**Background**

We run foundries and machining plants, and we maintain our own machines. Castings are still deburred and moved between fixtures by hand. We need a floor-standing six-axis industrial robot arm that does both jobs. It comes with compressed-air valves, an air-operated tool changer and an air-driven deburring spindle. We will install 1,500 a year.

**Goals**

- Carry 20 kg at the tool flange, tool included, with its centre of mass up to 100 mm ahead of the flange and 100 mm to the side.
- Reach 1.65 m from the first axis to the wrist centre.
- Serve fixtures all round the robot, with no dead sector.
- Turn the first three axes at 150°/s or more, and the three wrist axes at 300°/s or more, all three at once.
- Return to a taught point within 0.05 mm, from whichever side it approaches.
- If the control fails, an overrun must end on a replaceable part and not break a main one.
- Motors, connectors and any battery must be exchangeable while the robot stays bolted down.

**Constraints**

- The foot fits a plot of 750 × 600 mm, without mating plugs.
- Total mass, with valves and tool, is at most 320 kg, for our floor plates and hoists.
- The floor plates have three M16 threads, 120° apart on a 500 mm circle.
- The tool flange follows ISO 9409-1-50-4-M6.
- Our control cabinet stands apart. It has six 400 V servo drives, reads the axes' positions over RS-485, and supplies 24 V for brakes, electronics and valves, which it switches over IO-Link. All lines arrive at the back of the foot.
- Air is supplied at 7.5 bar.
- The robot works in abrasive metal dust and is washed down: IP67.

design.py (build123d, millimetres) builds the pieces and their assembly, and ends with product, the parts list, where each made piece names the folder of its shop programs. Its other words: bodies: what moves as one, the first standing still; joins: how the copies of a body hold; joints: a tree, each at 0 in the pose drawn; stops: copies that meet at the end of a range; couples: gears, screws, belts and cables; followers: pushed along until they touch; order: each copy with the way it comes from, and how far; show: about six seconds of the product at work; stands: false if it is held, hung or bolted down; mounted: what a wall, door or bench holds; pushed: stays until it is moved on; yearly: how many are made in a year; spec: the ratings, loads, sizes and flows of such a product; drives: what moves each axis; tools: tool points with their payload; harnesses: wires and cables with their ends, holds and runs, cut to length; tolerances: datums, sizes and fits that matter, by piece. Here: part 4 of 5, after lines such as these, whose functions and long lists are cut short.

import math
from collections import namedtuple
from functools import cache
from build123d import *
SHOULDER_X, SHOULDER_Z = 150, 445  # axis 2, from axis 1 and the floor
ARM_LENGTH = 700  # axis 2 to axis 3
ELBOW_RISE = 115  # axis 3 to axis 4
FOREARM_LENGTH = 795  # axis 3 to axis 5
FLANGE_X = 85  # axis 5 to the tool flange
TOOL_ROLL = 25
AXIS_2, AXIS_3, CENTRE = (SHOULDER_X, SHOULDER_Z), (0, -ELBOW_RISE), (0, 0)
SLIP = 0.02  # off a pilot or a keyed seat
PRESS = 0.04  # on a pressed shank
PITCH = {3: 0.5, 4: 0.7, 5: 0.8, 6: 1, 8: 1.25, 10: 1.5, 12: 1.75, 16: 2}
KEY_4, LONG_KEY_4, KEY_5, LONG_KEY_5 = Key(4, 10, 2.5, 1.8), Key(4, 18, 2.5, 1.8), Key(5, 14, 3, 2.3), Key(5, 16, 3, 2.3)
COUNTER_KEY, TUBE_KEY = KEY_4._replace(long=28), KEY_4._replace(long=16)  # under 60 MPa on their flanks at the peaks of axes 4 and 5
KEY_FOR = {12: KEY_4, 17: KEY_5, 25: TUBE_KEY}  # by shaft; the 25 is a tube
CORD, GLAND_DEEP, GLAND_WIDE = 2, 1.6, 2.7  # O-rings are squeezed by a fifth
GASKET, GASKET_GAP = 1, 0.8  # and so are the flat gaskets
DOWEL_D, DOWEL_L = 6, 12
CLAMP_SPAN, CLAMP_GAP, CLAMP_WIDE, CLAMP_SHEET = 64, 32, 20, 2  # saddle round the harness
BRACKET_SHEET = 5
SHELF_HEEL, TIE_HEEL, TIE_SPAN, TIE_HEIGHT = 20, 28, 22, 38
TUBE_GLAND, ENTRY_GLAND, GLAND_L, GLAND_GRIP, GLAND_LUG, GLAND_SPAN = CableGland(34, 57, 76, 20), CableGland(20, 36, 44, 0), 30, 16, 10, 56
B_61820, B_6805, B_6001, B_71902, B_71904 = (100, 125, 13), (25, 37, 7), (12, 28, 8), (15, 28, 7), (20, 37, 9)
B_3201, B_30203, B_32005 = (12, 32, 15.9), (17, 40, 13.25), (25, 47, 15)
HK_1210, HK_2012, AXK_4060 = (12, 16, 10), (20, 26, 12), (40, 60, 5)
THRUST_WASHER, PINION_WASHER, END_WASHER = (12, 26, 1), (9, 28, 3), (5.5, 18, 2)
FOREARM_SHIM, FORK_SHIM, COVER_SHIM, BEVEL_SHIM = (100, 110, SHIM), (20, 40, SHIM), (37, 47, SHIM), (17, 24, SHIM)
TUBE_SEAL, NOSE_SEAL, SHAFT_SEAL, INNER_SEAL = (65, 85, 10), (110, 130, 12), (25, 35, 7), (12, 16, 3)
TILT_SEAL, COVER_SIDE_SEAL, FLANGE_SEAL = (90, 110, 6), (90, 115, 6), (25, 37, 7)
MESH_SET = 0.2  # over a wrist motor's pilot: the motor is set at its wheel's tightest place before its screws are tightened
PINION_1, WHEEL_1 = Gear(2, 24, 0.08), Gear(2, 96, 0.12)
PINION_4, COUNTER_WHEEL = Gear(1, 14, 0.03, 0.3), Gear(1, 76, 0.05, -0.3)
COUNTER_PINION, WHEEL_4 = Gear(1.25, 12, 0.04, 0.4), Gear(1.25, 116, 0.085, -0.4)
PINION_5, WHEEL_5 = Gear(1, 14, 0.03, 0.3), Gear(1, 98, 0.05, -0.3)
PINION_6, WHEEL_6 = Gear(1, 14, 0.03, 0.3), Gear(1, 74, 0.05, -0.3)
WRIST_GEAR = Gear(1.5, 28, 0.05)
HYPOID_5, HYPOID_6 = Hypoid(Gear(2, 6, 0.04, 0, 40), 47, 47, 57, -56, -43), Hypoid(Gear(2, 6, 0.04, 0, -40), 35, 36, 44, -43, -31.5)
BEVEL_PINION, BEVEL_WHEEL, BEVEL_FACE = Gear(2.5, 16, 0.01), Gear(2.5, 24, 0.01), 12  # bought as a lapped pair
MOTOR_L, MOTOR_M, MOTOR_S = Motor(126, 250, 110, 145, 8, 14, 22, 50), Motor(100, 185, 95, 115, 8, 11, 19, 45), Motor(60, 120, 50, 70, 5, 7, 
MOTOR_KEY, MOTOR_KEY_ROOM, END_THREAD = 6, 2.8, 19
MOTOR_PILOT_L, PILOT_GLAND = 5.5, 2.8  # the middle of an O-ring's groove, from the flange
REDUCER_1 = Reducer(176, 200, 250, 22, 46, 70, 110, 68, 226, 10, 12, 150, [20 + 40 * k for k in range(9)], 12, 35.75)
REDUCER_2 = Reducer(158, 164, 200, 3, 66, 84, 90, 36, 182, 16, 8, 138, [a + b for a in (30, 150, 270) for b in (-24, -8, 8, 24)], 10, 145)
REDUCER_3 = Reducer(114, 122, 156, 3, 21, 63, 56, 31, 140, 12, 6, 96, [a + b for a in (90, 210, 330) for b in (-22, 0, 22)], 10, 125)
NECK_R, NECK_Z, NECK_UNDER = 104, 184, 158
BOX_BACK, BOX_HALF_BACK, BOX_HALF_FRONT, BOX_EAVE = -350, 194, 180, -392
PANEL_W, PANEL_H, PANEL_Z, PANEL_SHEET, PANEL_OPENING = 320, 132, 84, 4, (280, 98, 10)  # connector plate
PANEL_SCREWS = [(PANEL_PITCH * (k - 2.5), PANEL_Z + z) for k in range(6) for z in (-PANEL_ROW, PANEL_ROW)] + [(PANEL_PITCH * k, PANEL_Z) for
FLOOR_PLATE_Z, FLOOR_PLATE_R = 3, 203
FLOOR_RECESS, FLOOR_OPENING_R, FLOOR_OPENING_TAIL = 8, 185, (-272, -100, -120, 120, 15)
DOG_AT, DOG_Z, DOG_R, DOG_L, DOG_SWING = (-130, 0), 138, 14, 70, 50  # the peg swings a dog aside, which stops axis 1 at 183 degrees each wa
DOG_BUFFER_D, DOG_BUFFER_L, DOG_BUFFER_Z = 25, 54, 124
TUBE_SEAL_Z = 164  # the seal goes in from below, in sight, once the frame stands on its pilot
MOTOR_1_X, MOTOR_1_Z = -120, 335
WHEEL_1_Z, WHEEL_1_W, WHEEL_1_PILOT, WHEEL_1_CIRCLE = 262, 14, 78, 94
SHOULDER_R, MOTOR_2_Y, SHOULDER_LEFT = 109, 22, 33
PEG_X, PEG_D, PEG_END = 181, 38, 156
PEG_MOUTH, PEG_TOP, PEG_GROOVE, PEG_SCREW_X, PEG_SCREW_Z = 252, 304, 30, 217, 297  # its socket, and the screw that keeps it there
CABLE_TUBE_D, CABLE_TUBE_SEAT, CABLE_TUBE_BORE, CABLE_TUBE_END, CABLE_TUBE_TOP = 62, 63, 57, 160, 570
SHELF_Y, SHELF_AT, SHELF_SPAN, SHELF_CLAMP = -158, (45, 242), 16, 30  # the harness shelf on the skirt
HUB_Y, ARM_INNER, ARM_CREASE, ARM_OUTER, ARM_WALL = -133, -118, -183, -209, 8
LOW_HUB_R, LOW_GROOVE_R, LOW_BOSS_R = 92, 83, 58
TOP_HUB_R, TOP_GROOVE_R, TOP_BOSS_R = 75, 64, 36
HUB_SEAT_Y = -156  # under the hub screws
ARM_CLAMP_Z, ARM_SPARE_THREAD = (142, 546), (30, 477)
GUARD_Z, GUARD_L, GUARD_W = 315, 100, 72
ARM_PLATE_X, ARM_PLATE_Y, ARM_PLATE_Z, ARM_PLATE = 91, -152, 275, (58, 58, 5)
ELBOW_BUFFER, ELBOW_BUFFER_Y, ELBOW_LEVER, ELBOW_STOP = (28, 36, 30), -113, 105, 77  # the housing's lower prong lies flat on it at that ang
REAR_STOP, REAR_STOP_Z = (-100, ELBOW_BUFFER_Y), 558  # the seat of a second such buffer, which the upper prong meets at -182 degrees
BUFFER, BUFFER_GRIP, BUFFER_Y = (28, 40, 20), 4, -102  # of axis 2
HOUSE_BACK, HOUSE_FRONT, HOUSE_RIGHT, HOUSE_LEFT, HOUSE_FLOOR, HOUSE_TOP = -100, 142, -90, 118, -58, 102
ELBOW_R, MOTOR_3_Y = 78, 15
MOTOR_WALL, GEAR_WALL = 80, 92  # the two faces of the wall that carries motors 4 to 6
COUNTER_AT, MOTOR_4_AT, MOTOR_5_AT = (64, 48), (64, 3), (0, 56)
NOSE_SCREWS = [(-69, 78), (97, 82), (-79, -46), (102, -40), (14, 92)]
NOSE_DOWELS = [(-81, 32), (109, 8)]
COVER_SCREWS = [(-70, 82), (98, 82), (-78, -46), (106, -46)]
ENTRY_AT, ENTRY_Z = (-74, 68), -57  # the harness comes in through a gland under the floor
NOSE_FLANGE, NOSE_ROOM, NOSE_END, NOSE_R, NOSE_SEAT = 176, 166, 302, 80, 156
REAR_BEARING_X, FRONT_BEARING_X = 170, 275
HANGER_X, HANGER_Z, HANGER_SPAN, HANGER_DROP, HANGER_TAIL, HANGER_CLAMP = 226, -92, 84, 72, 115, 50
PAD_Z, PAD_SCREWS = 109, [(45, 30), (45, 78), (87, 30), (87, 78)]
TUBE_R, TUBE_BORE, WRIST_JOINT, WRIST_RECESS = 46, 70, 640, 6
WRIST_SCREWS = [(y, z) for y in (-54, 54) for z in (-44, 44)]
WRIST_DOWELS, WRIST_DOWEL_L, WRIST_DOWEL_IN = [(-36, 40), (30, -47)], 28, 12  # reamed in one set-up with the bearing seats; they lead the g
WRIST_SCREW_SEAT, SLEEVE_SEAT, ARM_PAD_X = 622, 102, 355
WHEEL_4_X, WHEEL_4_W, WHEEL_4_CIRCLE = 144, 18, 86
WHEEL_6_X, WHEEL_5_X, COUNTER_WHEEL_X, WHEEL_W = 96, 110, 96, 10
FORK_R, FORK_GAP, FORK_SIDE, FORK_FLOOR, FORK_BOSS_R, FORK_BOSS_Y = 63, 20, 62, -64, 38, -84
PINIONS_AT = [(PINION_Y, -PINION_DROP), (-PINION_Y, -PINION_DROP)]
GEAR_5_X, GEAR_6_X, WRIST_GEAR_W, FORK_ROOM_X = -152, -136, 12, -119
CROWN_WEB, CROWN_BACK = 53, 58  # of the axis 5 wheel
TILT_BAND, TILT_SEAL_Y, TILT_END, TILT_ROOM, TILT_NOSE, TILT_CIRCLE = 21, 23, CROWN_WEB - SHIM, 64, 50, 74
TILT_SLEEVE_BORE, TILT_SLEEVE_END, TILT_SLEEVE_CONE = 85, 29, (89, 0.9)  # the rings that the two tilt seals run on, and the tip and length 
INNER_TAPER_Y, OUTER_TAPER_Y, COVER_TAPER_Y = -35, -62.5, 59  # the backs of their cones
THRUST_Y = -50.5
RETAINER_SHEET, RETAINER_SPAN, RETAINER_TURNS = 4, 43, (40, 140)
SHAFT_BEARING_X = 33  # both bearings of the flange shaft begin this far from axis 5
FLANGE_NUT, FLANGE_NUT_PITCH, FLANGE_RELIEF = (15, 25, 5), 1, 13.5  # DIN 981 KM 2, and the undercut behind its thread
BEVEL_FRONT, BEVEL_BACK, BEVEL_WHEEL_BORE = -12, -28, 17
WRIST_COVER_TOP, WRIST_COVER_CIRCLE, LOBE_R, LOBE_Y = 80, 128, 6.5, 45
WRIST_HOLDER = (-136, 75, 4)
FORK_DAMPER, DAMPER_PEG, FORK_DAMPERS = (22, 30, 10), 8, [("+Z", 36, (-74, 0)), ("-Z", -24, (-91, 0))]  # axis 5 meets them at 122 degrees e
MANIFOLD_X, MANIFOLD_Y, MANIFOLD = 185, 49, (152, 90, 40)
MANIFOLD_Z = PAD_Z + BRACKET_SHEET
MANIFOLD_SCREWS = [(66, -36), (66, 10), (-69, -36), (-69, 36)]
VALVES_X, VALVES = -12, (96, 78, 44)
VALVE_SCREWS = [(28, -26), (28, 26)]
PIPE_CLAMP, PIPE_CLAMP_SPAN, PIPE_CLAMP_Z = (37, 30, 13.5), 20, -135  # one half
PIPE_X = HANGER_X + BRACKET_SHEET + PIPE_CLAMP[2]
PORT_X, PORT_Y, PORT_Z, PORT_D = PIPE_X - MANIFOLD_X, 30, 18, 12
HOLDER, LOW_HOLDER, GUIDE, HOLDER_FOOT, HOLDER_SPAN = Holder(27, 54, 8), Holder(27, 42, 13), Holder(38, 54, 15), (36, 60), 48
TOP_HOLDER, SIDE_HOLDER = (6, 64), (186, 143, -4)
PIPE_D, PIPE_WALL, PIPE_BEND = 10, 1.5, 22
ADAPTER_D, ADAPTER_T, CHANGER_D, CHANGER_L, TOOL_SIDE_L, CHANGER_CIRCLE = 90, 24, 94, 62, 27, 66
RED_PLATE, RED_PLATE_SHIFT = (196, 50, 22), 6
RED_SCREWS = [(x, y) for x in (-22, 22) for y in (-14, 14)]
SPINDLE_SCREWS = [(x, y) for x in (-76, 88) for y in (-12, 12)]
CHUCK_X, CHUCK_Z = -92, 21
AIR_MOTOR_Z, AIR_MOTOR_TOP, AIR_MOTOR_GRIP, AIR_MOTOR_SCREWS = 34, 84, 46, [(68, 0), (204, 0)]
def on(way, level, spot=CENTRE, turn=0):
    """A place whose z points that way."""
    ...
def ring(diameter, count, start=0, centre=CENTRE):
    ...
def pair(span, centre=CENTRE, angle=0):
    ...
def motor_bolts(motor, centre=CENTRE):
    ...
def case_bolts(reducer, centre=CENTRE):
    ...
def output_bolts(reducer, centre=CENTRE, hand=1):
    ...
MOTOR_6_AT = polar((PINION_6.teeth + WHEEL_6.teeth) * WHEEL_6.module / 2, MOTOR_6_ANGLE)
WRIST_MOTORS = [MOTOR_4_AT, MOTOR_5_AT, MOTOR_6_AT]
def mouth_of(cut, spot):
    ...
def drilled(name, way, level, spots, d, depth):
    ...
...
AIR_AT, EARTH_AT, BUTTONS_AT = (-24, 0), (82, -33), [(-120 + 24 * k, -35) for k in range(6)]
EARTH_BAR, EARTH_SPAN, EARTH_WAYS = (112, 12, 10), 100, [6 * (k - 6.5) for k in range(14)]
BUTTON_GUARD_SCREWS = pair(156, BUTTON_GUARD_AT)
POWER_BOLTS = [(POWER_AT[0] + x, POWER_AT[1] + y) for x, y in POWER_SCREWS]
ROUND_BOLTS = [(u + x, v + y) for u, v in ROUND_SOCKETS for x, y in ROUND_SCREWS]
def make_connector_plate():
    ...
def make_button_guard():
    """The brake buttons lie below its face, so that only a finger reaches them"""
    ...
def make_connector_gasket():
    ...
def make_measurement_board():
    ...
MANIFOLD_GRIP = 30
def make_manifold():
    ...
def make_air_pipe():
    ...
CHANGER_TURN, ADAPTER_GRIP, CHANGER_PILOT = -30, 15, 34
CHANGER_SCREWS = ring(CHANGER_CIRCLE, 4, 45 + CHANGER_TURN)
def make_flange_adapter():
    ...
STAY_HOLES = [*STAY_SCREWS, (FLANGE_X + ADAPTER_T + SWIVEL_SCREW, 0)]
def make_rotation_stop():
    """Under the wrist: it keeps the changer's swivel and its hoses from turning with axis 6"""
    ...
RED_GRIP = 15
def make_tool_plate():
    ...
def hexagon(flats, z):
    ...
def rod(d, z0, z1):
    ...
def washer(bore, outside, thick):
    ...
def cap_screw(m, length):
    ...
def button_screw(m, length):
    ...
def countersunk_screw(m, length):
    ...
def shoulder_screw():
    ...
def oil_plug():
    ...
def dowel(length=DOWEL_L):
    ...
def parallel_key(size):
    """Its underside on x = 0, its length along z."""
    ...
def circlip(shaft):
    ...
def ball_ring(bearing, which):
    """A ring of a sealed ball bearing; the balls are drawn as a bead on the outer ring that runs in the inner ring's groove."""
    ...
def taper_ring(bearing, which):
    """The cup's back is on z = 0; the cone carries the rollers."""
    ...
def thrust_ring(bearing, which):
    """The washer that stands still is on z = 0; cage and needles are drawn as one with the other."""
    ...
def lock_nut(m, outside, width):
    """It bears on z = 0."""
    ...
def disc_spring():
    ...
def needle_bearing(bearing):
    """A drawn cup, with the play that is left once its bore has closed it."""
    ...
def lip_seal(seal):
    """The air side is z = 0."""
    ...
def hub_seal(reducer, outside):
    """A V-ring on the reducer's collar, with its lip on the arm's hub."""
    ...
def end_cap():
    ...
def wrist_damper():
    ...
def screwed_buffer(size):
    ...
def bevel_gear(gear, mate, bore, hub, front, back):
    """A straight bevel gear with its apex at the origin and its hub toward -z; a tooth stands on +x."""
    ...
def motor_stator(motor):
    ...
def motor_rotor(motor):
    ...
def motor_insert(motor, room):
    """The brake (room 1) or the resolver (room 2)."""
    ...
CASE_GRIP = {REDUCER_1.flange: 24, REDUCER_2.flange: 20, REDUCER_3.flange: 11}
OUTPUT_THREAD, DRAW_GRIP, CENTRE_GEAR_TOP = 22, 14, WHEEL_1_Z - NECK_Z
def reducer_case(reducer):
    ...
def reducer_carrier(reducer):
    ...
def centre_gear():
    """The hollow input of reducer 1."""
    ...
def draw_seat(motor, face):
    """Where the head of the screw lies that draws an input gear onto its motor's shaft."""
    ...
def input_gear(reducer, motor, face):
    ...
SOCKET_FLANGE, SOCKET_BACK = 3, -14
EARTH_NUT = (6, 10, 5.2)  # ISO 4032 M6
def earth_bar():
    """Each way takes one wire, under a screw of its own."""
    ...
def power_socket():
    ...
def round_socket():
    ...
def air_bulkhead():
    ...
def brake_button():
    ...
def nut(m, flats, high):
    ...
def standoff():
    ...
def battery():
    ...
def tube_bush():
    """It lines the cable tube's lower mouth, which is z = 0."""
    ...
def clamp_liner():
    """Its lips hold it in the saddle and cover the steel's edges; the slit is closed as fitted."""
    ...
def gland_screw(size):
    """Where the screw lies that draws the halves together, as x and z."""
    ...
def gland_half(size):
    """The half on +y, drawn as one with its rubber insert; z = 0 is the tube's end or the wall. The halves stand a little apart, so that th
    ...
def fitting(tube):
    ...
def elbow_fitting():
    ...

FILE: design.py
def pipe_union():
    """Joins pipe and hose; the pipe's end is z = 0."""
    return turned(Turned((-FITTING_GRIP, (16, 8), (13, UNION_L)), (-FITTING_GRIP, (PIPE_D, 0), (7, UNION_L))))


def pipe_clamp_half():
    """Its back is z = 0; the halves stand a little apart, so that the screws squeeze the pipe."""
    length, width, height = PIPE_CLAMP
    with BuildPart() as half:
        extrude(oblong(-length / 2, length / 2, -width / 2, width / 2, 2), height - 0.2)
        add(on("+Y", 0, (0, height)) * rod(PIPE_D, -width, width), mode=Mode.SUBTRACT)
        machine([sunk("screw heads", "-Z", 0, pair(PIPE_CLAMP_SPAN), 9.5, PIPE_CLAMP_SUNK), drilled("screws", "-Z", 0, pair(PIPE_CLAMP_SPAN), 5.5, height)])
    return half.part


def conduit_holder(size):
    (length, width), (bore, height, grip) = HOLDER_FOOT, size
    with BuildPart() as holder:
        extrude(oblong(-length / 2, length / 2, -width / 2, width / 2, 3), height)
        fillet(lying(holder.edges(), "Z", height), 1.5)
        trumpet = [(0, -length), (bore / 2 + 5, -length), (bore / 2 + 5, -length / 2), (bore / 2, 12 - length / 2, 20)]
        add(on("+X", 0, (0, height / 2)) * revolved(trumpet + [(r, -z, *rest) for r, z, *rest in reversed(trumpet)]), mode=Mode.SUBTRACT)
        machine(screw_holes(height, pair(HOLDER_SPAN, angle=90), 5, grip, height))
    return holder.part


VALVE_GRIP, VALVE_COLLAR = 7, 6
REAR_PORTS = {"lock": (2, 13), "work": (20, 13), "signal": (32, 13), "sensor": (26, 26)}
VALVE_PORTS = {"supply": on("+Y", VALVES[1] / 2 - 1, (-30, 28)), **{name: on("-X", -VALVES[0] / 2, spot) for name, spot in REAR_PORTS.items()}}


def valve_terminal():
    length, width, height = VALVES
    with BuildPart() as valves:
        extrude(oblong(-length / 2, length / 2, -width / 2, width / 2, 2), VALVE_GRIP)
        body = outline([(-length / 2, 0), (length / 2, 0), (length / 2, height, 2), (-6, height, 1), (-6, height - 7), (-14, height - 7), (-14, height - 2, 1), (-length / 2, height - 2, 2)])
        for y in (-26, 0, 26):
            extrude(side(y) * body, 12, both=True)
            add([Pos(x, y) * rod(6, height - 3, height + 1.5) for x in (6, 40)])  # hand overrides
        machine(screw_holes(height, VALVE_SCREWS, 4, VALVE_GRIP, height))
        add([port * washer(8, 11, VALVE_COLLAR) for port in VALVE_PORTS.values()])
    return valves.part


CHANGER_GRIP, CHANGER_CORE, CONDUIT_END = 15, 78, (88, -14, -6)
CHANGER_PORT, SPINDLE_PORT = on("-Y", -21, (0, 18)), on("-Y", -22, (0, 22))


def changer_core(play=0):
    return (CHANGER_CORE + play, 26 - play), (CHANGER_CORE + 4 + play, 36 + play), (CHANGER_CORE + play, CHANGER_L)


def changer_master():
    return turned_piece(Turned((-3, (CHANGER_PILOT - 2 * SLIP, 0), *changer_core())), screw_holes(CHANGER_L, ring(CHANGER_CIRCLE, 4, 45), 5, CHANGER_GRIP, CHANGER_L))


def changer_swivel():
    """It passes the air to the master that turns in it; with its air module on +y and the conduit's end on +x."""
    with BuildPart() as swivel:
        add(turned(Turned((0.5, (CHANGER_D + 8, 11), (CHANGER_D + 4, CHANGER_L - 0.5)))))
        extrude([level(11) * (oblong(-60, 60, -60, 60) - oblong(-TILT_FLAT, TILT_FLAT, -TILT_FLAT, TILT_FLAT)), oblong(-60, 60, -60, -TILT_FLAT)], CHANGER_L, mode=Mode.SUBTRACT)
        extrude(level(16) * oblong(-26, 26, 40, 58, 4), 38)
        extrude(Rot(0, 0, 45) * on("+Y", CHANGER_D / 2 + 1, (0, 42)) * oblong(-6, 6, -15, 15, 3), 2, mode=Mode.SUBTRACT)  # label recess
        add([on("+Y", 56, (x, z)) * turned(Turned((0, (13, 14), (9, 17), (12, 20)), (0, (0, 8), (6, 20)))) for x in (-16, 0, 16) for z in (26, 44)])
        extrude(level(8) * oblong(38, CONDUIT_END[0], -26, 10, 4), 22)
        add(Pos(*CONDUIT_END) * turned(Turned((0, (42, 14), (38, 40), (36, 56)), (0, (0, 42), (29, 56)))))
        add(on("+Y", 6, (CONDUIT_END[0] - 14, 18)) * turned(Turned((0, (15, 66), (12, 74)), (0, (0, 60), (8, 74)))))  # lock sensor
        add([turned(Turned((-1, *changer_core(2 * SLIP), (CHANGER_CORE, CHANGER_L + 2)))), on("+Y", -TILT_FLAT, (0, SWIVEL_SCREW)) * rod(5, 0, 6)], mode=Mode.SUBTRACT)
    return swivel.part


def changer_tool_side():
    with BuildPart() as plate:
        add(turned(Turned((0, (CHANGER_D - 6, 10)))))
        extrude(level(10) * oblong(-29, 29, -21, 21, 5), TOOL_SIDE_L - 10)
        add([Pos(*spot) * rod(9.5, 0, TOOL_SIDE_L) for spot in CHANGER_SCREWS] + [Pos(*spot) * rod(5, 4, 10) for spot in ring(CHANGER_CIRCLE, 4, 90 + CHANGER_TURN)], mode=Mode.SUBTRACT)
        add([Pos(*spot) * rod(5, TOOL_SIDE_L - 12, TOOL_SIDE_L) for spot in RED_SCREWS] + [CHANGER_PORT * rod(4, -10, 0)], mode=Mode.SUBTRACT)
    return plate.part


def spindle_body():
    """It lies along x on the tool plate, with the chuck toward -x."""
    with BuildPart() as body:
        extrude(side(0) * outline([(CHUCK_X, 0), (211, 0), (211, AIR_MOTOR_Z), (60, AIR_MOTOR_Z), (60, 76), (-10, 76), (-10, 42), (CHUCK_X, 42)]), 22, both=True)
        add([Pos(*spot) * rod(5, 0, 10) for spot in SPINDLE_SCREWS] + [SPINDLE_PORT * rod(4, -10, 0)], mode=Mode.SUBTRACT)
        add([Pos(*spot) * rod(4, AIR_MOTOR_Z - 12, AIR_MOTOR_Z) for spot in AIR_MOTOR_SCREWS], mode=Mode.SUBTRACT)
        add([Pos(x, y) * rod(6, 39, 42) for x in (-66, -36, -18) for y in (-16, 16)], mode=Mode.SUBTRACT)
        add(on("+X", 211, (0, 16)) * turned(Turned((-2, (10, 9)))))
        add([on("-X", CHUCK_X, (0, CHUCK_Z)) * rod(*room) for room in ((12.05, -70, 0), (19, -60.05, -29.95))], mode=Mode.SUBTRACT)
    return body.part


def spindle_motor():
    with BuildPart() as motor:
        extrude(across(60) * outline([(-25, AIR_MOTOR_Z), (25, AIR_MOTOR_Z), (25, 74), (15, AIR_MOTOR_TOP), (-15, AIR_MOTOR_TOP), (-25, 74)]), 152)
        add(on("+X", 212, (0, 62)) * turned(Turned((-2, (18, 5), (26, 17), (18, 21), (23, 28)), (-2, (0, 16), (12, 28)))))
        machine(screw_holes(AIR_MOTOR_TOP, AIR_MOTOR_SCREWS, 4, AIR_MOTOR_GRIP, AIR_MOTOR_TOP - AIR_MOTOR_Z))
    return motor.part


def spindle_chuck():
    with BuildPart() as chuck:
        add(turned(Turned((-69, (12, -60), (18, -30), (12, 26), (29, 56), (20, 66), (14, 70), (22, 78)), (-69, (0, 60), (6, 78)))))
        extrude(hexagon(22, 14), 12)
    return chuck.part


# ======== Where everything stands

FLOOR = Rot(0, 0, -90)
SHOULDER = FLOOR * Pos(SHOULDER_X, 0, SHOULDER_Z)
HOUSE = SHOULDER * Pos(0, 0, ARM_LENGTH + ELBOW_RISE)
WRIST = HOUSE * Pos(FOREARM_LENGTH, 0, 0)
ROLL = WRIST * on("+X", 0, turn=TOOL_ROLL)
FLANGE = ROLL * Pos(0, 0, FLANGE_X)
CHANGER = FLANGE * on("+Z", ADAPTER_T, turn=CHANGER_TURN)
SWIVEL = WRIST * on("+X", FLANGE_X + ADAPTER_T)
TOOL = FLANGE * Pos(0, 0, ADAPTER_T + CHANGER_L + TOOL_SIDE_L)
SPINDLE = TOOL * Pos(0, 0, RED_PLATE[2])
CHUCK = SPINDLE * on("-X", CHUCK_X, (0, CHUCK_Z))
PANEL = FLOOR * on("-X", BOX_BACK - GASKET_GAP, (0, PANEL_Z))
PANEL_FACE = PANEL * Pos(0, 0, PANEL_SHEET)
TRAY_FOOT = FLOOR * on("+X", BOX_BACK - GASKET_GAP, (0, PANEL_Z - TRAY_DROP), 90)
PACK = TRAY_FOOT * on("+X", TRAY_TOP, BATTERY_AT, 180)
EARTH = PANEL * on("-Z", 0, EARTH_AT)
BOTTOM = FLOOR * Pos(0, 0, FLOOR_RECESS - GASKET_GAP - FLOOR_PLATE_Z)
BLOCK = HOUSE * Pos(MANIFOLD_X, MANIFOLD_Y, MANIFOLD_Z)
VALVE = BLOCK * Pos(VALVES_X, 0, MANIFOLD[2])
UNION = HOUSE * Plane(PIPE[-1], z_dir=Vector(PIPE[-1]) - Vector(PIPE[-2])).location
HOSE_FITTING = BLOCK * on("+Z", MANIFOLD[2], (PORT_X, PORT_Y))
GEARBOX_1, GEARBOX_2, GEARBOX_3 = FLOOR * on("+Z", NECK_Z), SHOULDER * on("+Y", HUB_Y), HOUSE * on("+Y", HUB_Y, AXIS_3)
GEARBOXES = {1: (REDUCER_1, GEARBOX_1), 2: (REDUCER_2, GEARBOX_2), 3: (REDUCER_3, GEARBOX_3)}
BUFFER_SEATS = [*(SHOULDER * on(*seat_) for seat_ in SHOULDER_BUFFERS), SHOULDER * mouth_of(ELBOW_BUFFER_THREAD, *ELBOW_BUFFER_THREAD.spots), SHOULDER * on("+Z", REAR_STOP_Z, REAR_STOP, 90)]
DOG_SEAT = FLOOR * Pos(*DOG_AT, DOG_Z)
TIE = TRAY_FOOT * on("+X", TRAY_TOP, TIE_AT, 180)
GLANDS = {TUBE_GLAND: FLOOR * on("+Z", CABLE_TUBE_TOP, turn=45), ENTRY_GLAND: HOUSE * on("-Z", ENTRY_Z, ENTRY_AT)}
GLAND_HALVES = {size: [place, place * Rot(0, 0, 180)] for size, place in GLANDS.items()}
CLAMPS = [FLOOR * on("+Z", SHELF_AT[1] - SHELF_TOP, (SHELF_AT[0], SHELF_Y - SHELF_CLAMP)), *(SHOULDER * on("-Y", ARM_OUTER, (0, z)) for z in ARM_CLAMP_Z),
          HOUSE * on("+Z", HANGER_Z + HANGER_TOP, (HANGER_X - HANGER_CLAMP, HANGER_CLAMP_Y))]
HOLDERS = [HOUSE * on("+Z", MANIFOLD_Z, TOP_HOLDER), WRIST * on("+Y", WRIST_HOLDER[1], WRIST_HOLDER[::2]), HOUSE * on("+Y", SIDE_HOLDER[1], SIDE_HOLDER[::2])]

# The turn of each shaft at which its teeth mesh
BEVEL_RATIO = BEVEL_WHEEL.teeth / BEVEL_PINION.teeth
BEVEL_TOOTH, CROWN_TOOTH = 15, 0  # the teeth that bring the gears on both forearm shafts into line, so that the wrist slides on
BEVEL_TURN = 360 * (BEVEL_TOOTH + 0.5) / BEVEL_PINION.teeth - BEVEL_RATIO * TOOL_ROLL
PINION_TURN = 360 * CROWN_TOOTH / HYPOID_6.pinion.teeth - hypoid_ratio(HYPOID_6) * BEVEL_TURN
OUTER_TURN, INNER_TURN = (meshed(WRIST_GEAR, CENTRE, WRIST_GEAR, at, turn) for at, turn in zip(PINIONS_AT, (0, PINION_TURN)))
COUNTER_TURN = meshed(COUNTER_PINION, COUNTER_AT, WHEEL_4)
BEVEL = WRIST * on("+Y", 0, turn=BEVEL_TURN)
PINIONS = [WRIST * on("+X", 0, at, turn) for at, turn in zip(PINIONS_AT, (0, PINION_TURN))]
OUTER, INNER, COUNTER = HOUSE * on("+X", 0, turn=OUTER_TURN), HOUSE * on("+X", 0, turn=INNER_TURN), HOUSE * on("+X", 0, COUNTER_AT, COUNTER_TURN)
STATORS = [FLOOR * on("-Z", MOTOR_1_Z, MOTOR_1_AT, 90), SHOULDER * on("-Y", MOTOR_2_Y), HOUSE * on("-Y", MOTOR_3_Y, AXIS_3, 180),
           *(HOUSE * on("+X", MOTOR_WALL, at, 180 * (at == MOTOR_5_AT)) for at in WRIST_MOTORS)]
ROTORS = [FLOOR * on("-Z", MOTOR_1_Z, MOTOR_1_AT, -meshed(PINION_1, MOTOR_1_AT, WHEEL_1)), STATORS[1], HOUSE * on("-Y", MOTOR_3_Y, AXIS_3),
          STATORS[3] * Rot(0, 0, meshed(PINION_4, MOTOR_4_AT, COUNTER_WHEEL, COUNTER_AT, COUNTER_TURN)),
          STATORS[4] * Rot(0, 0, meshed(PINION_5, MOTOR_5_AT, WHEEL_5, CENTRE, OUTER_TURN)),
          STATORS[5] * Rot(0, 0, meshed(PINION_6, MOTOR_6_AT, WHEEL_6, CENTRE, INNER_TURN))]
KEYS = [shaft * Pos(d / 2 - KEY_FOR[d].sunk, 0, z) for shaft, d, z in (
    (COUNTER, 12, COUNTER_KEY_X), *((OUTER, 25, x) for x in OUTER_KEYS), *((INNER, 12, x) for x in INNER_KEYS),
    *((pinion, 12, PINION_KEY_X) for pinion in PINIONS), *((BEVEL, *key) for key in BEVEL_KEYS), (ROLL, BEVEL_WHEEL_BORE, BEVEL_KEY_X))]


def places(frame, way, at, spots):
    return [frame * on(way, at, spot) for spot in spots]

def case_screws(reducer, gearbox):
    return places(gearbox, "-Z", reducer.flange_to - CASE_GRIP[reducer.flange], case_bolts(reducer))


def motor_screws(motor, stators):
    return [place for stator in stators for place in places(stator, "-Z", -motor.flange, motor_bolts(motor))]


CAP, BUTTON, FLAT_HEAD = "ISO4762", "ISO7380", "ISO10642"
# Cap screws are of class 12.9. All screws and oil plugs go in with locking sealant, which also shuts the holes that are tapped through
SCREWS = {  # standard, thread, length, places
    "Base screw": (CAP, 12, 45, places(FLOOR, "-Z", NECK_UNDER, output_bolts(REDUCER_1))),
    "Reducer 1 screw": (CAP, 12, 40, case_screws(REDUCER_1, GEARBOX_1)),
    "Reducer 2 screw": (CAP, 8, 35, case_screws(REDUCER_2, GEARBOX_2)),
    "Reducer 3 screw": (CAP, 6, 25, case_screws(REDUCER_3, GEARBOX_3)),
    "Shoulder hub screw": (CAP, 10, 40, places(SHOULDER, "-Y", HUB_SEAT_Y, HUB_SCREWS[0])),
    "Elbow hub screw": (CAP, 10, 40, places(SHOULDER, "-Y", HUB_SEAT_Y, HUB_SCREWS[1])),
    "Motor screw": (CAP, 8, 25, motor_screws(MOTOR_L, STATORS[:2]) + motor_screws(MOTOR_M, STATORS[2:3])),
    "Wrist motor screw": (CAP, 5, 20, motor_screws(MOTOR_S, STATORS[3:])),
    "Pinion screw": (CAP, 8, 20, [ROTORS[0] * Pos(0, 0, PINION_1_WASHER + PINION_WASHER[2])]),
    "Draw screw": (CAP, 8, 30, [GEARBOX_2 * on("-Z", draw_seat(MOTOR_L, MOTOR_2_Y)), GEARBOX_3 * on("-Z", draw_seat(MOTOR_M, MOTOR_3_Y))]),
    "Axis 1 wheel screw": (CAP, 6, 16, places(FLOOR, "+Z", WHEEL_1_Z + WHEEL_1_GRIP, ring(WHEEL_1_CIRCLE, 6))),
    "Axis 4 wheel screw": (CAP, 6, 30, places(HOUSE, "-X", REAR_BEARING_X - WHEEL_4_GRIP, ring(WHEEL_4_CIRCLE, 8))),
    "Nose screw": (CAP, 8, 30, places(HOUSE, "+X", NOSE_SEAT, NOSE_SCREWS)),
    "Motor cover screw": (CAP, 6, 20, places(HOUSE, "-X", HOUSE_BACK - GASKET_GAP - COVER_SEAT, COVER_SCREWS)),
    "Wrist screw": (CAP, 8, 35, places(HOUSE, "-X", WRIST_SCREW_SEAT, WRIST_SCREWS)),
    "Retainer screw": (FLAT_HEAD, 4, 12, places(WRIST, "-X", FORK_ROOM_X - RETAINER_SHEET, RETAINER_SCREWS)),
    "End screw": (CAP, 5, 10, [pinion * on("-Z", GEAR_5_X - END_WASHER[2]) for pinion in PINIONS]),
    "Crown wheel screw": (CAP, 5, 16, places(WRIST, "+Y", CROWN_BACK, CROWN_SCREWS)),
    "Wrist cover screw": (CAP, 4, 16, places(WRIST, "+Y", COVER_RIM_Y, WRIST_COVER_SCREWS)),
    "Bottom plate screw": (BUTTON, 6, 10, places(BOTTOM, "-Z", 0, FLOOR_PLATE_SCREWS)),
    "Connector plate screw": (BUTTON, 6, 12, places(FLOOR, "-X", BOX_BACK - GASKET_GAP - PANEL_SHEET, PANEL_SCREWS)),
    "Earth stud": (BUTTON, 6, 20, places(PANEL_FACE, "+Z", 0, pair(EARTH_SPAN, EARTH_AT))),
    "Tray screw": (CAP, 4, 8, places(TRAY_FOOT, "+Z", TRAY_SHEET, TRAY_SCREWS)),
    "Power socket screw": (CAP, 4, 8, places(PANEL_FACE, "+Z", SOCKET_FLANGE, POWER_BOLTS)),
    "Round socket screw": (CAP, 3, 8, places(PANEL_FACE, "+Z", SOCKET_FLANGE, ROUND_BOLTS)),
    "Board screw": (CAP, 3, 6, places(TRAY_FOOT, "+X", TRAY_TOP + STANDOFF + BOARD[2], BOARD_POSTS)),
    "Battery screw": (CAP, 3, 8, places(TRAY_FOOT, "+X", TRAY_TOP + SOCKET_FLANGE, BATTERY_SCREWS)),
    "Tie bracket screw": (BUTTON, 5, 10, places(TIE, "+Z", BRACKET_SHEET, pair(TIE_SPAN, angle=90))),
    "Button guard screw": (BUTTON, 4, 8, places(PANEL_FACE, "+Z", PANEL_SHEET, BUTTON_GUARD_SCREWS)),
    "Gland screw": (CAP, 5, 20, [half * on("+Y", GLAND_LUG, gland_screw(size)) for size, halves in GLAND_HALVES.items() for half in halves]),
    "Gland foot screw": (CAP, 5, 12, places(GLANDS[ENTRY_GLAND], "+Z", BRACKET_SHEET, pair(GLAND_SPAN, angle=90))),
    "Peg screw": (CAP, 6, 20, [FLOOR * on("+X", PEG_SCREW_X, (0, PEG_SCREW_Z))]),
    "Buffer screw": (CAP, 6, 16, [place * Pos(0, 0, BUFFER_GRIP) for place in BUFFER_SEATS]),
    "Pipe clamp screw": (CAP, 5, 30, places(HOUSE, "+X", PIPE_X + PIPE_CLAMP[2] - PIPE_CLAMP_SUNK, PIPE_CLAMP_SCREWS)),
    "Shelf screw": (BUTTON, 6, 12, places(FLOOR, "-Y", SHELF_Y - BRACKET_SHEET, pair(SHELF_SPAN, SHELF_AT))),
    "Hanger screw": (BUTTON, 6, 16, places(HOUSE, "+X", HANGER_X + BRACKET_SHEET, HANGER_THREADS.spots)),
    "Clamp screw": (CAP, 5, 8, [place for clamp in CLAMPS for place in places(clamp, "+Z", CLAMP_SHEET, pair(CLAMP_SPAN))]),
    "Guard screw": (BUTTON, 5, 8, places(SHOULDER, "-Y", ARM_OUTER - CLAMP_SHEET, GUARD_SCREWS)),
    "Arm plate screw": (FLAT_HEAD, 4, 12, places(SHOULDER, "+X", ARM_PLATE_X + ARM_PLATE[2], ARM_PLATE_SCREWS)),
    "Zero mark screw": (CAP, 6, 8, [HOUSE * on(*ZERO_MARK), WRIST * on("+Z", TILT_FLAT, (TILT_MARK_X, 0))]),
    "Carrier screw": (CAP, 8, 20, places(HOUSE, "+Z", MANIFOLD_Z, PAD_SCREWS)),
    "Manifold screw": (CAP, 5, 35, places(BLOCK, "+Z", MANIFOLD_GRIP, MANIFOLD_SCREWS)),
    "Valve screw": (CAP, 4, 16, places(VALVE, "+Z", VALVE_GRIP, VALVE_SCREWS)),
    "Holder screw": (CAP, 5, 20, [place for holder, size in zip(HOLDERS, (HOLDER, LOW_HOLDER, GUIDE)) for place in places(holder, "+Z", size.grip, pair(HOLDER_SPAN, angle=90))]),
    "Flange screw": (CAP, 6, 25, places(FLANGE, "+Z", ADAPTER_GRIP, FLANGE_SCREWS)),
    "Changer screw": (CAP, 5, 25, places(FLANGE, "+Z", ADAPTER_T + CHANGER_GRIP, CHANGER_SCREWS)),
    "Rotation stop screw": (BUTTON, 5, 10, places(WRIST, "-Z", -TILT_FLAT - BRACKET_SHEET, STAY_HOLES)),
    "Tool plate screw": (CAP, 5, 25, places(TOOL, "+Z", RED_GRIP, RED_SCREWS)),
    "Air motor screw": (CAP, 4, 55, places(SPINDLE, "+Z", AIR_MOTOR_Z + AIR_MOTOR_GRIP, AIR_MOTOR_SCREWS)),
    "Spindle screw": (CAP, 5, 30, places(TOOL, "-Z", 0, SPINDLE_SCREWS)),
}
BEARINGS = {  # as sold, its rings, sizes, places
    "Forearm bearing": ("thin section ball bearing 61820, 100 x 125 x 13", ball_ring, B_61820, [HOUSE * on("+X", x) for x in (REAR_BEARING_X, FRONT_BEARING_X)]),
    "Countershaft bearing": ("BEARING 6001", ball_ring, B_6001, [COUNTER * Pos(0, 0, x) for x in (COUNTER_BACK, NOSE_ROOM)]),
    "Shaft bearing": ("BEARING 6805", ball_ring, B_6805, [OUTER * Pos(0, 0, x) for x in (WHEEL_4_X, FRONT_SEAT_X - B_6805[2])]),
    "Pinion bearing": ("double row angular contact ball bearing 3201, 12 x 32 x 15.9", ball_ring, B_3201, [pinion * Pos(0, 0, FORK_ROOM_X) for pinion in PINIONS]),
    "Bevel shaft bearing": ("precision tapered roller bearing 17 x 40 x 13.25", taper_ring, B_30203, [BEVEL * on("+Z", y - B_30203[2]) for y in (INNER_TAPER_Y, OUTER_TAPER_Y)]),
    "Thrust bearing": ("needle thrust bearing AXK 4060 with two washers AS 4060, 40 x 60 x 5", thrust_ring, AXK_4060, [BEVEL * on("-Z", THRUST_Y)]),
    "Tilt bearing": ("precision tapered roller bearing 25 x 47 x 15", taper_ring, B_32005, [WRIST * on("-Y", COVER_TAPER_Y + B_32005[2])]),
    "Front flange bearing": ("angular contact ball bearing 71904 AC, 20 x 37 x 9", ball_ring, B_71904, [ROLL * Pos(0, 0, SHAFT_BEARING_X)]),
    "Rear flange bearing": ("angular contact ball bearing 71902 AC, 15 x 28 x 7", ball_ring, B_71902, [ROLL * Pos(0, 0, SHAFT_NUT_X)]),
}


def pilot_ring(pilot, *flanges):
    return pilot - 2 * CORD, [flange * Pos(0, 0, PILOT_GLAND) for flange in flanges]


O_RINGS = {  # bore, places
    "Large O-ring": pilot_ring(MOTOR_L.pilot, *STATORS[:2]),
    "Cover O-ring": pilot_ring(COVER_BORE, WRIST * on("-Y", FORK_SIDE)),
    "Elbow motor O-ring": pilot_ring(MOTOR_M.pilot, STATORS[2]),
    "Wrist motor O-ring": pilot_ring(math.ceil(MOTOR_S.pilot + MESH_SET), *STATORS[3:]),
    **{f"Case {k} O-ring": pilot_ring(reducer.body, gearbox * Pos(0, 0, reducer.flange_to)) for k, (reducer, gearbox) in GEARBOXES.items()},
    **{f"Output {k} O-ring": (reducer.spigot + CORD, [gearbox * Pos(0, 0, CORD / 2)]) for k, (reducer, gearbox) in GEARBOXES.items()},
}
OIL_PLUGS = [FLOOR * on(*FRAME_PLUG), FLOOR * on(*SHOULDER_FILLER), FLOOR * on(*SHOULDER_DRAIN), HOUSE * on(*ELBOW_PLUG), HOUSE * on("+X", NOSE_SEAT, NOSE_PLUG), WRIST * on("+Z", TILT_FLAT),
             FLOOR * on(*BASE_PLUG), HOUSE * on(*ELBOW_FILLER), HOUSE * on(*BELLY_PLUG), WRIST * on(*FORK_PLUG), WRIST * on("+Y", WRIST_COVER_TOP, COVER_PLUG)]


def o_rings(name):
    bore, where = O_RINGS[name]
    return [place * Torus((bore + CORD) / 2, CORD / 2) for place in where]


def screws(name):
    standard, m, length, where = SCREWS[name]
    screw = {CAP: cap_screw, BUTTON: button_screw, FLAT_HEAD: countersunk_screw}[standard](m, length)
    return [place * screw for place in where]


def rings(name, which):
    _, ring_of, sizes, where = BEARINGS[name]
    return [place * ring_of(sizes, which) for place in where]


if __name__ == "__main__":
    assembly = Compound(children=[
        FLOOR * make_base(),  # Base-1
        FLOOR * make_frame(),  # Frame-1
        SHOULDER * make_lower_arm(),  # Lower arm-1
        HOUSE * make_arm_housing(),  # Arm housing-1
        HOUSE * Pos(HOUSE_BACK - GASKET_GAP, 0, 0) * make_motor_cover(),  # Motor cover-1
        HOUSE * on("+X", HOUSE_BACK - GASKET_GAP) * make_motor_cover_gasket(),  # Motor cover gasket-1
        HOUSE * make_nose(),  # Nose-1
        HOUSE * make_forearm(),  # Forearm-1
        WRIST * make_wrist_fork(),  # Wrist fork-1
        WRIST * on("+Y", 0) * make_wrist_cover(),  # Wrist cover-1
        WRIST * on("+Y", 0) * make_tilt_housing(),  # Tilt housing-1
        *[WRIST * on(way, y) * make_tilt_seal_sleeve() for way, y in (("+Y", -TILT_SLEEVE_END), ("-Y", TILT_SLEEVE_END))],  # Tilt seal sleeve
        ROLL * make_flange_shaft(),  # Flange shaft-1

        *[place * motor_stator(MOTOR_L) for place in STATORS[:2]],  # Main motor stator
        *[place * motor_rotor(MOTOR_L) for place in ROTORS[:2]],  # Main motor rotor
        *[place * motor_insert(MOTOR_L, 1) for place in STATORS[:2]],  # Main motor brake
        *[place * motor_insert(MOTOR_L, 2) for place in STATORS[:2]],  # Main motor resolver
        STATORS[2] * motor_stator(MOTOR_M),  # Elbow motor stator-1
        ROTORS[2] * motor_rotor(MOTOR_M),  # Elbow motor rotor-1
        STATORS[2] * motor_insert(MOTOR_M, 1),  # Elbow motor brake-1
        STATORS[2] * motor_insert(MOTOR_M, 2),  # Elbow motor resolver-1
        *[place * motor_stator(MOTOR_S) for place in STATORS[3:]],  # Wrist motor stator
        *[place * motor_rotor(MOTOR_S) for place in ROTORS[3:]],  # Wrist motor rotor
        *[place * motor_insert(MOTOR_S, 1) for place in STATORS[3:]],  # Wrist motor brake
        *[place * motor_insert(MOTOR_S, 2) for place in STATORS[3:]],  # Wrist motor resolver

        GEARBOX_1 * reducer_case(REDUCER_1),  # Reducer 1 case-1
        GEARBOX_1 * reducer_carrier(REDUCER_1),  # Reducer 1 carrier-1
        GEARBOX_1 * centre_gear(),  # Reducer 1 input-1
        FLOOR * Pos(0, 0, WHEEL_1_Z) * make_axis_1_wheel(),  # Axis 1 wheel-1
        ROTORS[0] * make_axis_1_pinion(),  # Axis 1 pinion-1
        ROTORS[0] * Pos(0, 0, PINION_1_WASHER) * washer(*PINION_WASHER),  # Pinion washer-1
        FLOOR * make_cable_tube(),  # Cable tube-1
        FLOOR * Pos(0, 0, CABLE_TUBE_END) * tube_bush(),  # Tube bush-1
        *[place * gland_half(TUBE_GLAND) for place in GLAND_HALVES[TUBE_GLAND]],  # Tube gland half
        *[place * gland_half(ENTRY_GLAND) for place in GLAND_HALVES[ENTRY_GLAND]],  # Entry gland half
        FLOOR * Pos(0, 0, TUBE_SEAL_Z) * lip_seal(TUBE_SEAL),  # Tube seal-1
        FLOOR * Pos(PEG_X, 0) * make_stop_peg(),  # Stop peg-1
        DOG_SEAT * make_stop_dog(),  # Stop dog-1
        DOG_SEAT * shoulder_screw(),  # Dog pivot-1
        *[place * turned(Turned((0, (DOG_BUFFER_D + 2 * PRESS, DOG_BUFFER_L)))) for place in places(FLOOR, "+Z", DOG_BUFFER_Z, DOG_BUFFERS)],  # Dog buffer
        *[place * screwed_buffer(BUFFER) for place in BUFFER_SEATS[:2]],  # Shoulder buffer
        *[place * screwed_buffer(ELBOW_BUFFER) for place in BUFFER_SEATS[2:]],  # Elbow buffer
        GEARBOX_2 * reducer_case(REDUCER_2),  # Reducer 2 case-1
        GEARBOX_2 * reducer_carrier(REDUCER_2),  # Reducer 2 carrier-1
        GEARBOX_2 * input_gear(REDUCER_2, MOTOR_L, MOTOR_2_Y),  # Reducer 2 input-1
        GEARBOX_2 * hub_seal(REDUCER_2, 2 * LOW_HUB_R + 6),  # Shoulder seal-1
        GEARBOX_3 * reducer_case(REDUCER_3),  # Reducer 3 case-1
        GEARBOX_3 * reducer_carrier(REDUCER_3),  # Reducer 3 carrier-1
        GEARBOX_3 * input_gear(REDUCER_3, MOTOR_M, MOTOR_3_Y),  # Reducer 3 input-1
        GEARBOX_3 * hub_seal(REDUCER_3, 2 * TOP_HUB_R + 3),  # Elbow seal-1

        ROTORS[3] * make_axis_4_pinion(),  # Axis 4 pinion-1
        COUNTER * make_intermediate_wheel(),  # Intermediate wheel-1
        COUNTER * make_countershaft(),  # Countershaft-1
        HOUSE * on("-X", REAR_BEARING_X) * make_axis_4_wheel(),  # Axis 4 wheel-1
        HOUSE * on("-X", NOSE_END) * lip_seal(NOSE_SEAL),  # Forearm seal-1
        HOUSE * on("+X", SLEEVE_X) * make_seal_sleeve(),  # Seal sleeve-1
        HOUSE * on("-X", SLEEVE_X) * washer(*FOREARM_SHIM),  # Forearm shim-1
        ROTORS[4] * make_axis_5_pinion(),  # Axis 5 pinion-1
        OUTER * Pos(0, 0, WHEEL_5_X) * make_axis_5_wheel(),  # Axis 5 wheel-1
        OUTER * make_outer_shaft(),  # Outer shaft-1
        *[OUTER * place * make_shaft_spacer() for place in (on("-Z", WHEEL_4_X), on("+Z", FRONT_SEAT_X))],  # Shaft spacer
        OUTER * on("-Z", GEAR_5_END) * make_outer_shaft_gear(),  # Outer shaft gear-1
        ROTORS[5] * make_axis_6_pinion(),  # Axis 6 pinion-1
        INNER * Pos(0, 0, WHEEL_6_X) * make_axis_6_wheel(),  # Axis 6 wheel-1
        INNER * make_inner_shaft(),  # Inner shaft-1
        INNER * Pos(0, 0, GEAR_6_END - WRIST_GEAR_W) * make_inner_shaft_gear(),  # Inner shaft gear-1
        *[OUTER * place * needle_bearing(HK_1210) for place in (on("+Z", SHAFT_BACK + 1), on("-Z", SHAFT_FRONT - 1))],  # Shaft needle bearing
        *[OUTER * place * lip_seal(INNER_SEAL) for place in (on("-Z", SHAFT_BACK + INNER_SEAL_DEEP), on("+Z", SHAFT_FRONT - INNER_SEAL_DEEP))],  # Inner shaft seal
        *[HOUSE * place * lip_seal(SHAFT_SEAL) for place in (on("-X", REAR_SEAL_X), on("+X", FRONT_SEAL_X))],  # Outer shaft seal
        *[INNER * place * washer(*THRUST_WASHER) for place in (on("-Z", SHAFT_BACK), on("+Z", SHAFT_FRONT))],  # Thrust washer

        PINIONS[0] * make_pinion_shaft(),  # Pinion shaft-1
        PINIONS[1] * make_long_pinion_shaft(),  # Long pinion shaft-1
        *[place * on("-Z", GEAR_5_X) * washer(*END_WASHER) for place in PINIONS],  # End washer
        *[place * make_offset_gear() for place in (PINIONS[0] * on("+Z", GEAR_5_X), PINIONS[1] * on("-Z", GEAR_6_X + WRIST_GEAR_W))],  # Offset gear
        *[place * on("-Z", FORK_ROOM_X) * make_pinion_spacer() for place in PINIONS],  # Pinion spacer
        *[place * on("-Z", needle_end(gears)) * needle_bearing(HK_2012) for place, gears in zip(PINIONS, HYPOIDS)],  # Pinion needle bearing
        *[WRIST * on("-X", FORK_ROOM_X, at, -turn) * make_bearing_retainer() for at, turn in zip(PINIONS_AT, RETAINER_TURNS)],  # Bearing retainer
        WRIST * on("+Y", TILT_END) * make_crown_shim(),  # Crown shim-1
        WRIST * on("-Y", 0) * make_axis_5_crown_wheel(),  # Axis 5 crown wheel-1
        BEVEL * make_axis_6_crown_wheel(),  # Axis 6 crown wheel-1
        BEVEL * make_bevel_shaft(),  # Bevel shaft-1
        BEVEL * bevel_gear(BEVEL_PINION, BEVEL_WHEEL, BEVEL_BORE, 24, BEVEL_SEAT_Y + BEVEL_PINION_L, BEVEL_SEAT_Y),  # Bevel pinion-1
        ROLL * bevel_gear(BEVEL_WHEEL, BEVEL_PINION, BEVEL_WHEEL_BORE, 28, BEVEL_FRONT, BEVEL_BACK),  # Bevel wheel-1
        *[place * washer(BEVEL_SHIM[0] + 0.1, *BEVEL_SHIM[1:]) for place in (BEVEL * Pos(0, 0, CROWN_HUB_Y), ROLL * Pos(0, 0, BEVEL_FRONT))],  # Bevel shim
        WRIST * on("-Y", -TILT_SEAL_Y) * lip_seal(TILT_SEAL),  # Tilt seal-1
        WRIST * on("+Y", TILT_SEAL_Y) * lip_seal(COVER_SIDE_SEAL),  # Large tilt seal-1
        WRIST * on("-Y", SPRING_Y) * washer(*FORK_SHIM),  # Fork shim-1
        WRIST * on("+Y", SPRING_Y) * disc_spring(),  # Disc spring-1
        WRIST * on("-Y", COVER_FLOOR) * washer(*COVER_SHIM),  # Cover shim-1
        WRIST * on("-X", TILT_NOSE) * lip_seal(FLANGE_SEAL),  # Flange seal-1
        WRIST * on("+X", -TILT_NOSE) * end_cap(),  # End cap-1

        KEYS[0] * parallel_key(COUNTER_KEY),  # Countershaft key-1
        *[place * parallel_key(TUBE_KEY) for place in KEYS[1:3]],  # Outer shaft key
        *[place * parallel_key(KEY_4) for place in KEYS[3:5]],  # Key
        *[place * parallel_key(LONG_KEY_4) for place in KEYS[5:7]],  # Long key
        KEYS[7] * parallel_key(KEY_5),  # Crown wheel key-1
        KEYS[8] * parallel_key(KEY_4),  # Bevel pinion key-1
        KEYS[9] * parallel_key(LONG_KEY_5),  # Flange key-1
        *[place * circlip(12) for place in (INNER * on("-Z", WHEEL_6_X), INNER * on("+Z", GEAR_6_END))],  # Small circlip
        *[OUTER * place * circlip(25) for place in (on("-Z", WHEEL_5_X), on("+Z", GEAR_5_END))],  # Large circlip
        ROLL * on("-Z", SHAFT_NUT_X) * lock_nut(*FLANGE_NUT),  # Flange nut-1
        *[place * Pos(0, 0, -DOWEL_L / 2) * dowel() for place in places(HOUSE, "+X", HOUSE_FRONT, NOSE_DOWELS) + [FLANGE * Pos(*FLANGE_DOWEL)]],  # Dowel
        *[place * dowel(WRIST_DOWEL_L) for place in places(HOUSE, "+X", WRIST_JOINT - WRIST_DOWEL_IN, WRIST_DOWELS)],  # Wrist dowel
        *[place * oil_plug() for place in OIL_PLUGS],  # Oil plug
        *[WRIST * on(*seat_) * wrist_damper() for seat_ in FORK_DAMPERS],  # Wrist damper

        BOTTOM * make_bottom_plate(),  # Bottom plate-1
        FLOOR * Pos(0, 0, FLOOR_RECESS - GASKET_GAP) * make_bottom_gasket(),  # Bottom gasket-1
        TRAY_FOOT * make_board_tray(),  # Board tray-1
        *[place * standoff() for place in places(TRAY_FOOT, "+X", TRAY_TOP, BOARD_POSTS)],  # Board post
        TRAY_FOOT * on("+X", TRAY_TOP + STANDOFF, BOARD_AT, 180) * make_measurement_board(),  # Measurement board-1
        PACK * battery(),  # Battery-1
        PANEL * Pos(0, 0, -GASKET) * make_connector_gasket(),  # Connector gasket-1
        PANEL * make_connector_plate(),  # Connector plate-1
        PANEL_FACE * Pos(*POWER_AT) * power_socket(),  # Power socket-1
        *[PANEL_FACE * Pos(*spot) * round_socket() for spot in ROUND_SOCKETS],  # Round socket
        PANEL_FACE * Pos(*AIR_AT) * air_bulkhead(),  # Air bulkhead-1
        *[PANEL_FACE * Pos(*spot) * brake_button() for spot in BUTTONS_AT],  # Brake button
        *[PANEL * on("-Z", 0, spot) * nut(16, 19, 3) for spot in (AIR_AT, *BUTTONS_AT)],  # Panel nut
        EARTH * earth_bar(),  # Earth bar-1
        *[place * nut(*EARTH_NUT) for place in places(EARTH, "+Z", EARTH_BAR[2], pair(EARTH_SPAN))],  # Earth nut
        TIE * make_tie_bracket(),  # Tie bracket-1
        PANEL_FACE * make_button_guard(),  # Button guard-1
        FLOOR * on("-Y", SHELF_Y, SHELF_AT, -90) * make_harness_shelf(),  # Harness shelf-1
        HOUSE * on("+X", HANGER_X, (0, HANGER_Z), 90) * make_harness_hanger(),  # Harness hanger-1
        *[place * make_cable_clamp() for place in CLAMPS],  # Cable clamp
        *[place * clamp_liner() for place in CLAMPS],  # Clamp liner
        SHOULDER * on("-Y", ARM_OUTER, (0, GUARD_Z)) * make_cable_guard(),  # Cable guard-1
        SHOULDER * on("+X", ARM_PLATE_X, (ARM_PLATE_Y, ARM_PLATE_Z)) * make_arm_plate(),  # Arm plate-1

        HOUSE * on("+Z", PAD_Z, turn=-90) * make_valve_carrier(),  # Valve carrier-1
        BLOCK * make_manifold(),  # Manifold-1
        VALVE * valve_terminal(),  # Valve terminal-1
        HOSE_FITTING * elbow_fitting(),  # Hose fitting-1
        BLOCK * on("+Y", MANIFOLD[1] / 2, (PORT_X, PORT_Z)) * fitting(PIPE_D),  # Pipe fitting-1
        HOUSE * make_air_pipe(),  # Air pipe-1
        UNION * pipe_union(),  # Pipe union-1
        *[HOUSE * on(way, PIPE_X - hand * PIPE_CLAMP[2], PIPE_CLAMP_AT, -hand * PIPE_LEAN) * pipe_clamp_half() for way, hand in (("+X", 1), ("-X", -1))],  # Pipe clamp half
        HOLDERS[0] * conduit_holder(HOLDER),  # Conduit holder-1
        HOLDERS[1] * conduit_holder(LOW_HOLDER),  # Low conduit holder-1
        HOLDERS[2] * conduit_holder(GUIDE),  # Slide guide-1
        FLANGE * make_flange_adapter(),  # Flange adapter-1
        CHANGER * changer_master(),  # Changer master-1
        SWIVEL * changer_swivel(),  # Changer swivel-1
        WRIST * on("-Z", -TILT_FLAT) * make_rotation_stop(),  # Rotation stop-1
        TOOL * Pos(0, 0, -TOOL_SIDE_L) * changer_tool_side(),  # Changer tool side-1
        TOOL * make_tool_plate(),  # Tool plate-1
        SPINDLE * spindle_body(),  # Spindle body-1
        SPINDLE * spindle_motor(),  # Spindle motor-1
        CHUCK * spindle_chuck(),  # Spindle chuck-1

        *o_rings("Large O-ring"),  # Large O-ring
        *o_rings("Cover O-ring"),  # Cover O-ring
        *o_rings("Elbow motor O-ring"),  # Elbow motor O-ring
        *o_rings("Wrist motor O-ring"),  # Wrist motor O-ring
        *o_rings("Case 1 O-ring"),  # Case 1 O-ring
        *o_rings("Case 2 O-ring"),  # Case 2 O-ring
        *o_rings("Case 3 O-ring"),  # Case 3 O-ring
        *o_rings("Output 1 O-ring"),  # Output 1 O-ring
        *o_rings("Output 2 O-ring"),  # Output 2 O-ring
        *o_rings("Output 3 O-ring"),  # Output 3 O-ring

        *rings("Forearm bearing", "inner"),  # Forearm bearing inner ring
        *rings("Forearm bearing", "outer"),  # Forearm bearing outer ring
        *rings("Countershaft bearing", "inner"),  # Countershaft bearing inner ring
        *rings("Countershaft bearing", "outer"),  # Countershaft bearing outer ring
        *rings("Shaft bearing", "inner"),  # Shaft bearing inner ring
        *rings("Shaft bearing", "outer"),  # Shaft bearing outer ring
        *rings("Pinion bearing", "inner"),  # Pinion bearing inner ring
        *rings("Pinion bearing", "outer"),  # Pinion bearing outer ring
        *rings("Bevel shaft bearing", "inner"),  # Bevel shaft bearing inner ring
        *rings("Bevel shaft bearing", "outer"),  # Bevel shaft bearing outer ring
        *rings("Thrust bearing", "inner"),  # Thrust bearing inner ring
        *rings("Thrust bearing", "outer"),  # Thrust bearing outer ring
        *rings("Tilt bearing", "inner"),  # Tilt bearing inner ring
        *rings("Tilt bearing", "outer"),  # Tilt bearing outer ring
        *rings("Front flange bearing", "inner"),  # Front flange bearing inner ring
        *rings("Front flange bearing", "outer"),  # Front flange bearing outer ring
        *rings("Rear flange bearing", "inner"),  # Rear flange bearing inner ring
        *rings("Rear flange bearing", "outer"),  # Rear flange bearing outer ring

        *screws("Base screw"),  # Base screw
        *screws("Reducer 1 screw"),  # Reducer 1 screw
        *screws("Reducer 2 screw"),  # Reducer 2 screw
        *screws("Reducer 3 screw"),  # Reducer 3 screw
        *screws("Shoulder hub screw"),  # Shoulder hub screw
        *screws("Elbow hub screw"),  # Elbow hub screw
        *screws("Motor screw"),  # Motor screw
        *screws("Wrist motor screw"),  # Wrist motor screw
        *screws("Pinion screw"),  # Pinion screw
        *screws("Draw screw"),  # Draw screw
        *screws("Axis 1 wheel screw"),  # Axis 1 wheel screw
        *screws("Axis 4 wheel screw"),  # Axis 4 wheel screw
        *screws("Nose screw"),  # Nose screw
        *screws("Motor cover screw"),  # Motor cover screw
        *screws("Wrist screw"),  # Wrist screw
        *screws("Retainer screw"),  # Retainer screw
        *screws("End screw"),  # End screw
        *screws("Crown wheel screw"),  # Crown wheel screw
        *screws("Wrist cover screw"),  # Wrist cover screw
        *screws("Bottom plate screw"),  # Bottom plate screw
        *screws("Connector plate screw"),  # Connector plate screw
        *screws("Earth stud"),  # Earth stud
        *screws("Tray screw"),  # Tray screw
        *screws("Power socket screw"),  # Power socket screw
        *screws("Round socket screw"),  # Round socket screw
        *screws("Board screw"),  # Board screw
        *screws("Battery screw"),  # Battery screw
        *screws("Tie bracket screw"),  # Tie bracket screw
        *screws("Button guard screw"),  # Button guard screw
        *screws("Gland screw"),  # Gland screw
        *screws("Gland foot screw"),  # Gland foot screw
        *screws("Peg screw"),  # Peg screw
        *screws("Buffer screw"),  # Buffer screw
        *screws("Pipe clamp screw"),  # Pipe clamp screw
        *screws("Shelf screw"),  # Shelf screw
        *screws("Hanger screw"),  # Hanger screw
        *screws("Clamp screw"),  # Clamp screw
        *screws("Guard screw"),  # Guard screw
        *screws("Arm plate screw"),  # Arm plate screw
        *screws("Zero mark screw"),  # Zero mark screw
        *screws("Carrier screw"),  # Carrier screw
        *screws("Manifold screw"),  # Manifold screw
        *screws("Valve screw"),  # Valve screw
        *screws("Holder screw"),  # Holder screw
        *screws("Flange screw"),  # Flange screw
        *screws("Changer screw"),  # Changer screw
        *screws("Rotation stop screw"),  # Rotation stop screw
        *screws("Tool plate screw"),  # Tool plate screw
        *screws("Air motor screw"),  # Air motor screw
        *screws("Spindle screw"),  # Spindle screw
    ])


# ======== Pieces

PAINT, BLACK, RUBBER = "#dcdcd7 paint", "#242426 plastic", "black rubber"
GEAR_STEEL, TOUGH_STEEL, STEEL = "case-hardening steel 16MnCr5", "alloy steel 42CrMo4", "steel C45"
SHEET, THICK_SHEET, ALUMINIUM = "steel DC01", "mild steel S235", "aluminium 6061-T6"
MADE = [  # material, finish, names
    ("cast iron", PAINT, ["Base"]),
    ("ductile iron", PAINT, ["Frame", "Lower arm"]),
    ("aluminium A356", PAINT, ["Arm housing", "Motor cover", "Nose", "Forearm", "Wrist fork"]),
    (ALUMINIUM, PAINT, ["Wrist cover"]),
    (STEEL, PAINT, ["Tilt housing", "Stop dog", "Cable tube"]),
    (TOUGH_STEEL, PAINT, ["Stop peg"]),
    (TOUGH_STEEL, "steel", ["Bevel shaft", "Seal sleeve", "Tilt seal sleeve", "Flange shaft"]),
    (STEEL, "steel", ["Shaft spacer", "Pinion spacer", "Outer shaft"]),
    (GEAR_STEEL, "steel", ["Axis 1 pinion", "Axis 1 wheel", "Axis 4 pinion", "Intermediate wheel", "Countershaft", "Axis 4 wheel", "Axis 5 pinion", "Axis 5 wheel", "Axis 6 pinion", "Axis 6 wheel",
                           "Outer shaft gear", "Inner shaft gear", "Offset gear", "Pinion shaft", "Long pinion shaft", "Axis 5 crown wheel", "Axis 6 crown wheel"]),
    ("hardened shaft steel", "steel", ["Inner shaft"]),
    (SHEET, PAINT, ["Cable clamp", "Cable guard"]),
    (SHEET, "zinc steel", ["Bottom plate"]),
    (SHEET, "steel", ["Crown shim"]),
    (THICK_SHEET, PAINT, ["Harness shelf", "Harness hanger", "Arm plate"]),
    (THICK_SHEET, "zinc steel", ["Connector plate", "Board tray", "Tie bracket", "Button guard", "Bearing retainer", "Valve carrier", "Rotation stop"]),
    ("rubber", RUBBER, ["Bottom gasket", "Connector gasket", "Motor cover gasket"]),
    (ALUMINIUM, "aluminium", ["Manifold", "Flange adapter"]),
    (ALUMINIUM, "#b3120f anodised aluminium", ["Tool plate"]),
    ("stainless steel 304", "stainless steel", ["Air pipe"]),
    ("FR4", "green plastic", ["Measurement board"]),
]


def bought(sold_as, material="steel", finish="steel", grams=None, threads=None):
    return {key: value for key, value in dict(bought=sold_as, material=material, finish=finish, grams=grams, threads=threads).items() if value}


def threads(d, z0, z1, spots=(CENTRE,), male=False, pitch=0):
    return [{"male": male, "d": d, "pitch": pitch or PITCH[d], "from": [*spot, z0], "to": [*spot, z1]} for spot in spots]


def motor_pieces(name, motor, rating, brake, grams):
    sold_as = f"AC servo motor 400 V {rating}, with shaft seal, 24 V holding brake of {brake} Nm and resolver"
    end_thread = threads(8, motor.reach, motor.reach - END_THREAD) if motor != MOTOR_S else None
    return {f"{name} stator": bought(sold_as, finish=PAINT, grams=grams[0]), f"{name} rotor": bought(sold_as, grams=grams[1], threads=end_thread),
            f"{name} brake": bought(sold_as, finish="blackened steel", grams=grams[2]), f"{name} resolver": bought(sold_as, finish="copper", grams=grams[3])}


def reducer_pieces(name, reducer, kind, grams, input_threads=None):
    sold_as = f"{kind}, ratio {reducer.ratio}, with main bearings, lip seal and input gear"
    return {f"{name} case": bought(sold_as, finish=PAINT, grams=grams[0]), f"{name} input": bought(sold_as, grams=grams[2], threads=input_threads),
            f"{name} carrier": bought(sold_as, grams=grams[1], threads=threads(reducer.out_bolt, 0, OUTPUT_THREAD, output_bolts(reducer)))}


def shaft_seal(seal):
    return bought("rotary shaft seal {} x {} x {}, type A, nbr".format(*seal), "NBR rubber", RUBBER)


def split_gland(size, cables, kind):
    x, z = gland_screw(size)
    return bought(f"half of a split EMC cable gland {kind}, IP67, with gasket, slit nbr insert and screen contact springs for {cables} cables", "aluminium", "nickel",
                  threads=[threads(5, 0, 0)[0] | {"from": [-x, 0.2, z], "to": [-x, GLAND_LUG, z]}])


CHANGER_UNIT, SPINDLE_UNIT = "pneumatic swivel tool changer 20 kg, with air module and lock sensor", "air motor spindle 6 bar 400 W 6000 rpm, with collet chuck"
PIECES = {
    **{name: {"folder": name.lower().replace(" ", "_"), "material": material, "finish": finish} for material, finish, names in MADE for name in names},
    **{name: {"bought": f"{standard} M{m}x{length}", "finish": "zinc steel"} for name, (standard, m, length, _) in SCREWS.items()},
    **{f"{name} {which} ring": bought(bearing[0]) for name, bearing in BEARINGS.items() for which in ("inner", "outer")},
    **motor_pieces("Main motor", MOTOR_L, "2.5 kW, 11 Nm at stall, 33 Nm peak, 4500 rpm at most", 19, (7600, 2400, 900, 150)),
